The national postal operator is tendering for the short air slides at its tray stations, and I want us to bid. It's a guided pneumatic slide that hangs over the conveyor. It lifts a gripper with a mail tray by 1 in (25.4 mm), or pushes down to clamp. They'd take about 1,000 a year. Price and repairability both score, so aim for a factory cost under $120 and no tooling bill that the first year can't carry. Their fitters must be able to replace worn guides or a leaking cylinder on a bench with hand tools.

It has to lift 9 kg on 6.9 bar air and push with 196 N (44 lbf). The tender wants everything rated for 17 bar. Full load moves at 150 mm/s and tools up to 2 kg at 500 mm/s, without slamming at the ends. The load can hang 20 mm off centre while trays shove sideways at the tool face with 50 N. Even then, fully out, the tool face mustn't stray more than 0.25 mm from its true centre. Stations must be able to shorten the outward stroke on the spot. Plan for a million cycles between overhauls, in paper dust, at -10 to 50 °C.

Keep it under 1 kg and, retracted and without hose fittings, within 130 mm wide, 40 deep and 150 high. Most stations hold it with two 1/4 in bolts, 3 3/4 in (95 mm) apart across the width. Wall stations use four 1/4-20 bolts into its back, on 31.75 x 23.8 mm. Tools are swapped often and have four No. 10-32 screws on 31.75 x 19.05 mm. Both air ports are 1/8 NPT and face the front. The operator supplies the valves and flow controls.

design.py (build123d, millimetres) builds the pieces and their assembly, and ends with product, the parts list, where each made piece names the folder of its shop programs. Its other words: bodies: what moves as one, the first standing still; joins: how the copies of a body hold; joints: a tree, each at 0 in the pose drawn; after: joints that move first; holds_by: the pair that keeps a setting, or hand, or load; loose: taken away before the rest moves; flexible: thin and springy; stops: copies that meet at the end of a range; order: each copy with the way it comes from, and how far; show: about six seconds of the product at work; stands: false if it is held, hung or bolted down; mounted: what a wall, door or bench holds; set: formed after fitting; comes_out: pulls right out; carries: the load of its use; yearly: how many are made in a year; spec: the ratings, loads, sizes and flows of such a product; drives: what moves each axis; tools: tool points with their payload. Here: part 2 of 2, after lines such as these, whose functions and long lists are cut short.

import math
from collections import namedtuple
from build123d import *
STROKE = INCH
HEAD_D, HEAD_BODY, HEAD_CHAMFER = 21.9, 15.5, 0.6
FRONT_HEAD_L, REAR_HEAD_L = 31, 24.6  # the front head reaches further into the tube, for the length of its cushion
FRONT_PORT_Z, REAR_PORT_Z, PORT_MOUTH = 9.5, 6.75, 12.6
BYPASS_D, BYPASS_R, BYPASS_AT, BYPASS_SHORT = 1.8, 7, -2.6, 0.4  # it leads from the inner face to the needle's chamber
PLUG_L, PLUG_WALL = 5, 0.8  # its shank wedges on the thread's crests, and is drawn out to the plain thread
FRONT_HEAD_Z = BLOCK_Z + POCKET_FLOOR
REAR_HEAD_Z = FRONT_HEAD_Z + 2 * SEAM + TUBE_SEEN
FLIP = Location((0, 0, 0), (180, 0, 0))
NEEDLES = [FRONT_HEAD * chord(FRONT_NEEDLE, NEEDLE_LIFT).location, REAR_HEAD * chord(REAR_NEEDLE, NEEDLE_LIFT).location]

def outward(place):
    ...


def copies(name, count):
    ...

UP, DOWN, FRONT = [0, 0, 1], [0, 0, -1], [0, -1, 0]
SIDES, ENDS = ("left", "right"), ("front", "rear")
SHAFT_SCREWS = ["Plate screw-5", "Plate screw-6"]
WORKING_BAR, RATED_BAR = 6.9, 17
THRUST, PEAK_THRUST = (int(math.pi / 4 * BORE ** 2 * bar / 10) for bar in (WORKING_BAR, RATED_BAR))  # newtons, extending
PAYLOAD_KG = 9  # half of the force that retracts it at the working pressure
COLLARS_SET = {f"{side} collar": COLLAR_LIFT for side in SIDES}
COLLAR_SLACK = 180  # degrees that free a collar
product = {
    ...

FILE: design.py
    # The forces are those that extend it. It retracts, and so lifts a hanging load, with 175 N (431 N at 17 bar)
    # The cushions stop about 2 kg from full speed; the full payload is throttled to about 150 mm/s
    "drives": [{"joint": "stroke", "by": ["Tube-1", "Piston-1"], "rated": THRUST, "peak": PEAK_THRUST, "speed": 500, "brake": False}],
    "tools": [{"on": "Tooling plate-1", "at": [0, 0, 0], "payload_kg": PAYLOAD_KG}],
    "order": [
        {"group": "front needle", "steps": [{"put": ["Cushion needle-1"]}, {"put": ["Needle O-ring-1"], "from": outward(NEEDLES[0] * FLIP), "travel": 14}]},
        {"group": "rear needle", "steps": [{"put": ["Cushion needle-2"]}, {"put": ["Needle O-ring-2"], "from": outward(NEEDLES[1] * FLIP), "travel": 14}]},
        {"group": "front head", "steps": [
            {"put": ["Front head-1"]},
            {"put": ["Front cushion seal-1"], "from": UP, "travel": 10},
            {"put": ["@front needle"], "from": outward(NEEDLES[0]), "travel": 18}]},  # screwed home; then the ring is staked over it
        {"group": "rear head", "steps": [
            {"put": ["Rear head-1"]},
            {"put": ["Rear cushion seal-1"], "from": DOWN, "travel": 10},
            {"put": ["@rear needle"], "from": outward(NEEDLES[1]), "travel": 18}]},  # likewise
        {"group": "cylinder", "steps": [
            {"put": ["Piston rod-1"]},
            {"put": ["Piston-1"], "from": UP, "travel": 35},
            {"put": ["Piston seal-2"], "from": UP, "travel": 35},
            {"put": ["Piston seal-1"], "from": DOWN, "travel": 95},
            {"put": ["Tube-1"], "from": UP, "travel": 80},  # a split cone gathers the cups' lips
            {"put": ["@front head"], "from": DOWN, "travel": 70},
            {"put": ["Rod seal-1"], "from": DOWN, "travel": 40},  # over a thin sleeve on thread and flats, which stand outside the nose; the sleeve is then drawn off
            {"put": ["Rod bush-1"], "from": DOWN, "travel": 35},
            {"put": ["@rear head"], "from": UP, "travel": 30}]},  # both seams are rolled, and the cylinder is tested for leaks
        *[{"group": f"{side} collar", "steps": [{"put": [f"Stop collar-{k}"]}, {"put": [f"Stop ring-{k}"], "from": DOWN, "travel": 10}]} for k, side in enumerate(SIDES, 1)],
        {"put": ["Guide block-1"]},
        {"put": ["Retaining ring-1", "Retaining ring-2"], "from": DOWN, "travel": 8},
        {"put": ["Ball bushing-1", "Ball bushing-2"], "from": UP, "travel": 65},
        {"put": copies("Bushing spacer", 2), "from": UP, "travel": 45},
        {"put": ["Ball bushing-3", "Ball bushing-4"], "from": UP, "travel": 30},
        {"put": ["Retaining ring-3", "Retaining ring-4"], "from": UP, "travel": 8},
        {"put": copies("Oiler", 2), "from": FRONT, "travel": 10},
        {"put": ["@cylinder"], "from": UP, "travel": 90},
        {"put": ["Mounting nut-1"], "from": DOWN, "travel": 30},  # with a socket and threadlocker; a stub in the front port, guided by the window, clocks and holds the head
        {"put": ["Lock nut-1"], "from": DOWN, "travel": 16},  # sets the gap between the plates
        {"put": ["Mounting plate-1"], "from": DOWN, "travel": 25},
        {"put": copies("Plate screw", 4), "from": DOWN, "travel": 20},  # with threadlocker
        {"put": ["Tooling plate-1"], "from": DOWN, "travel": 12},
        {"put": copies("Guide shaft", 2), "from": UP, "travel": 80},
        {"put": SHAFT_SCREWS, "from": DOWN, "travel": 20},  # with threadlocker, the slide retracted
        {"put": ["Lock nut-2"], "from": DOWN, "travel": 10},  # snug while retracted, with the rod where its bush puts it; then tight, with the rod drawn out and held by its flats
        *[{"put": [f"@{side} collar"], "from": UP, "travel": 55} for side in SIDES],
        {"put": copies("Collar screw", 2), "from": FRONT, "travel": 18},
        {"put": ["Shipping plug-1"], "from": FRONT, "travel": 15},
    ],
    "show": [
        {"move": {"plug": 30, **{f"{side} collar screw": COLLAR_SLACK for side in SIDES}}, "seconds": 0.6},
        {"move": COLLARS_SET, "seconds": 0.9},
        {"move": {f"{side} collar screw": 0 for side in SIDES}, "seconds": 0.4},
        {"move": {"stroke": STROKE}, "seconds": 1.1},
        {"move": {"stroke": 0}, "seconds": 1.1},
        {"move": {"stroke": STROKE}, "seconds": 0.9},
        {"move": {"stroke": 0}, "seconds": 0.9},
    ],
    "stands": False,
    "mounted": ["Mounting plate-1"],
    "carries": [{"on": ["Tooling plate-1"], "newtons": PAYLOAD_KG * 9.81}],
    "spec": {
        "grams": 840,
        "size": [114, None, 133],
        "mates": [["Rear head-1", "1/8 NPT"], ["Front head-1", "1/8 NPT"]],
        "work": [{"drive": "stroke", "by": "fluid", "out": "stroke", "travel": STROKE, "newtons": PAYLOAD_KG * 9.81, "rated": THRUST}],
        "loads": [{"in": "Tube-1", "bar": RATED_BAR}, {"joint": "stroke", "newtons": PEAK_THRUST}],
        "flows": [
            {"of": "air", "bar": WORKING_BAR, "in": [0, 3 - HEAD_D / 2, REAR_HEAD_Z - REAR_PORT_Z], "out": [-BYPASS_R, 0, REAR_HEAD_Z - REAR_HEAD_L - 1],
             "open": {"stroke": STROKE, **COLLARS_SET}},
            {"of": "air", "bar": WORKING_BAR, "in": [0, PLUG_L + 1 - HEAD_D / 2, FRONT_HEAD_Z + FRONT_PORT_Z], "out": [-BYPASS_R, 0, FRONT_HEAD_Z + FRONT_HEAD_L + 1],
             "open": {"stroke": 0}},
        ],
    },
}
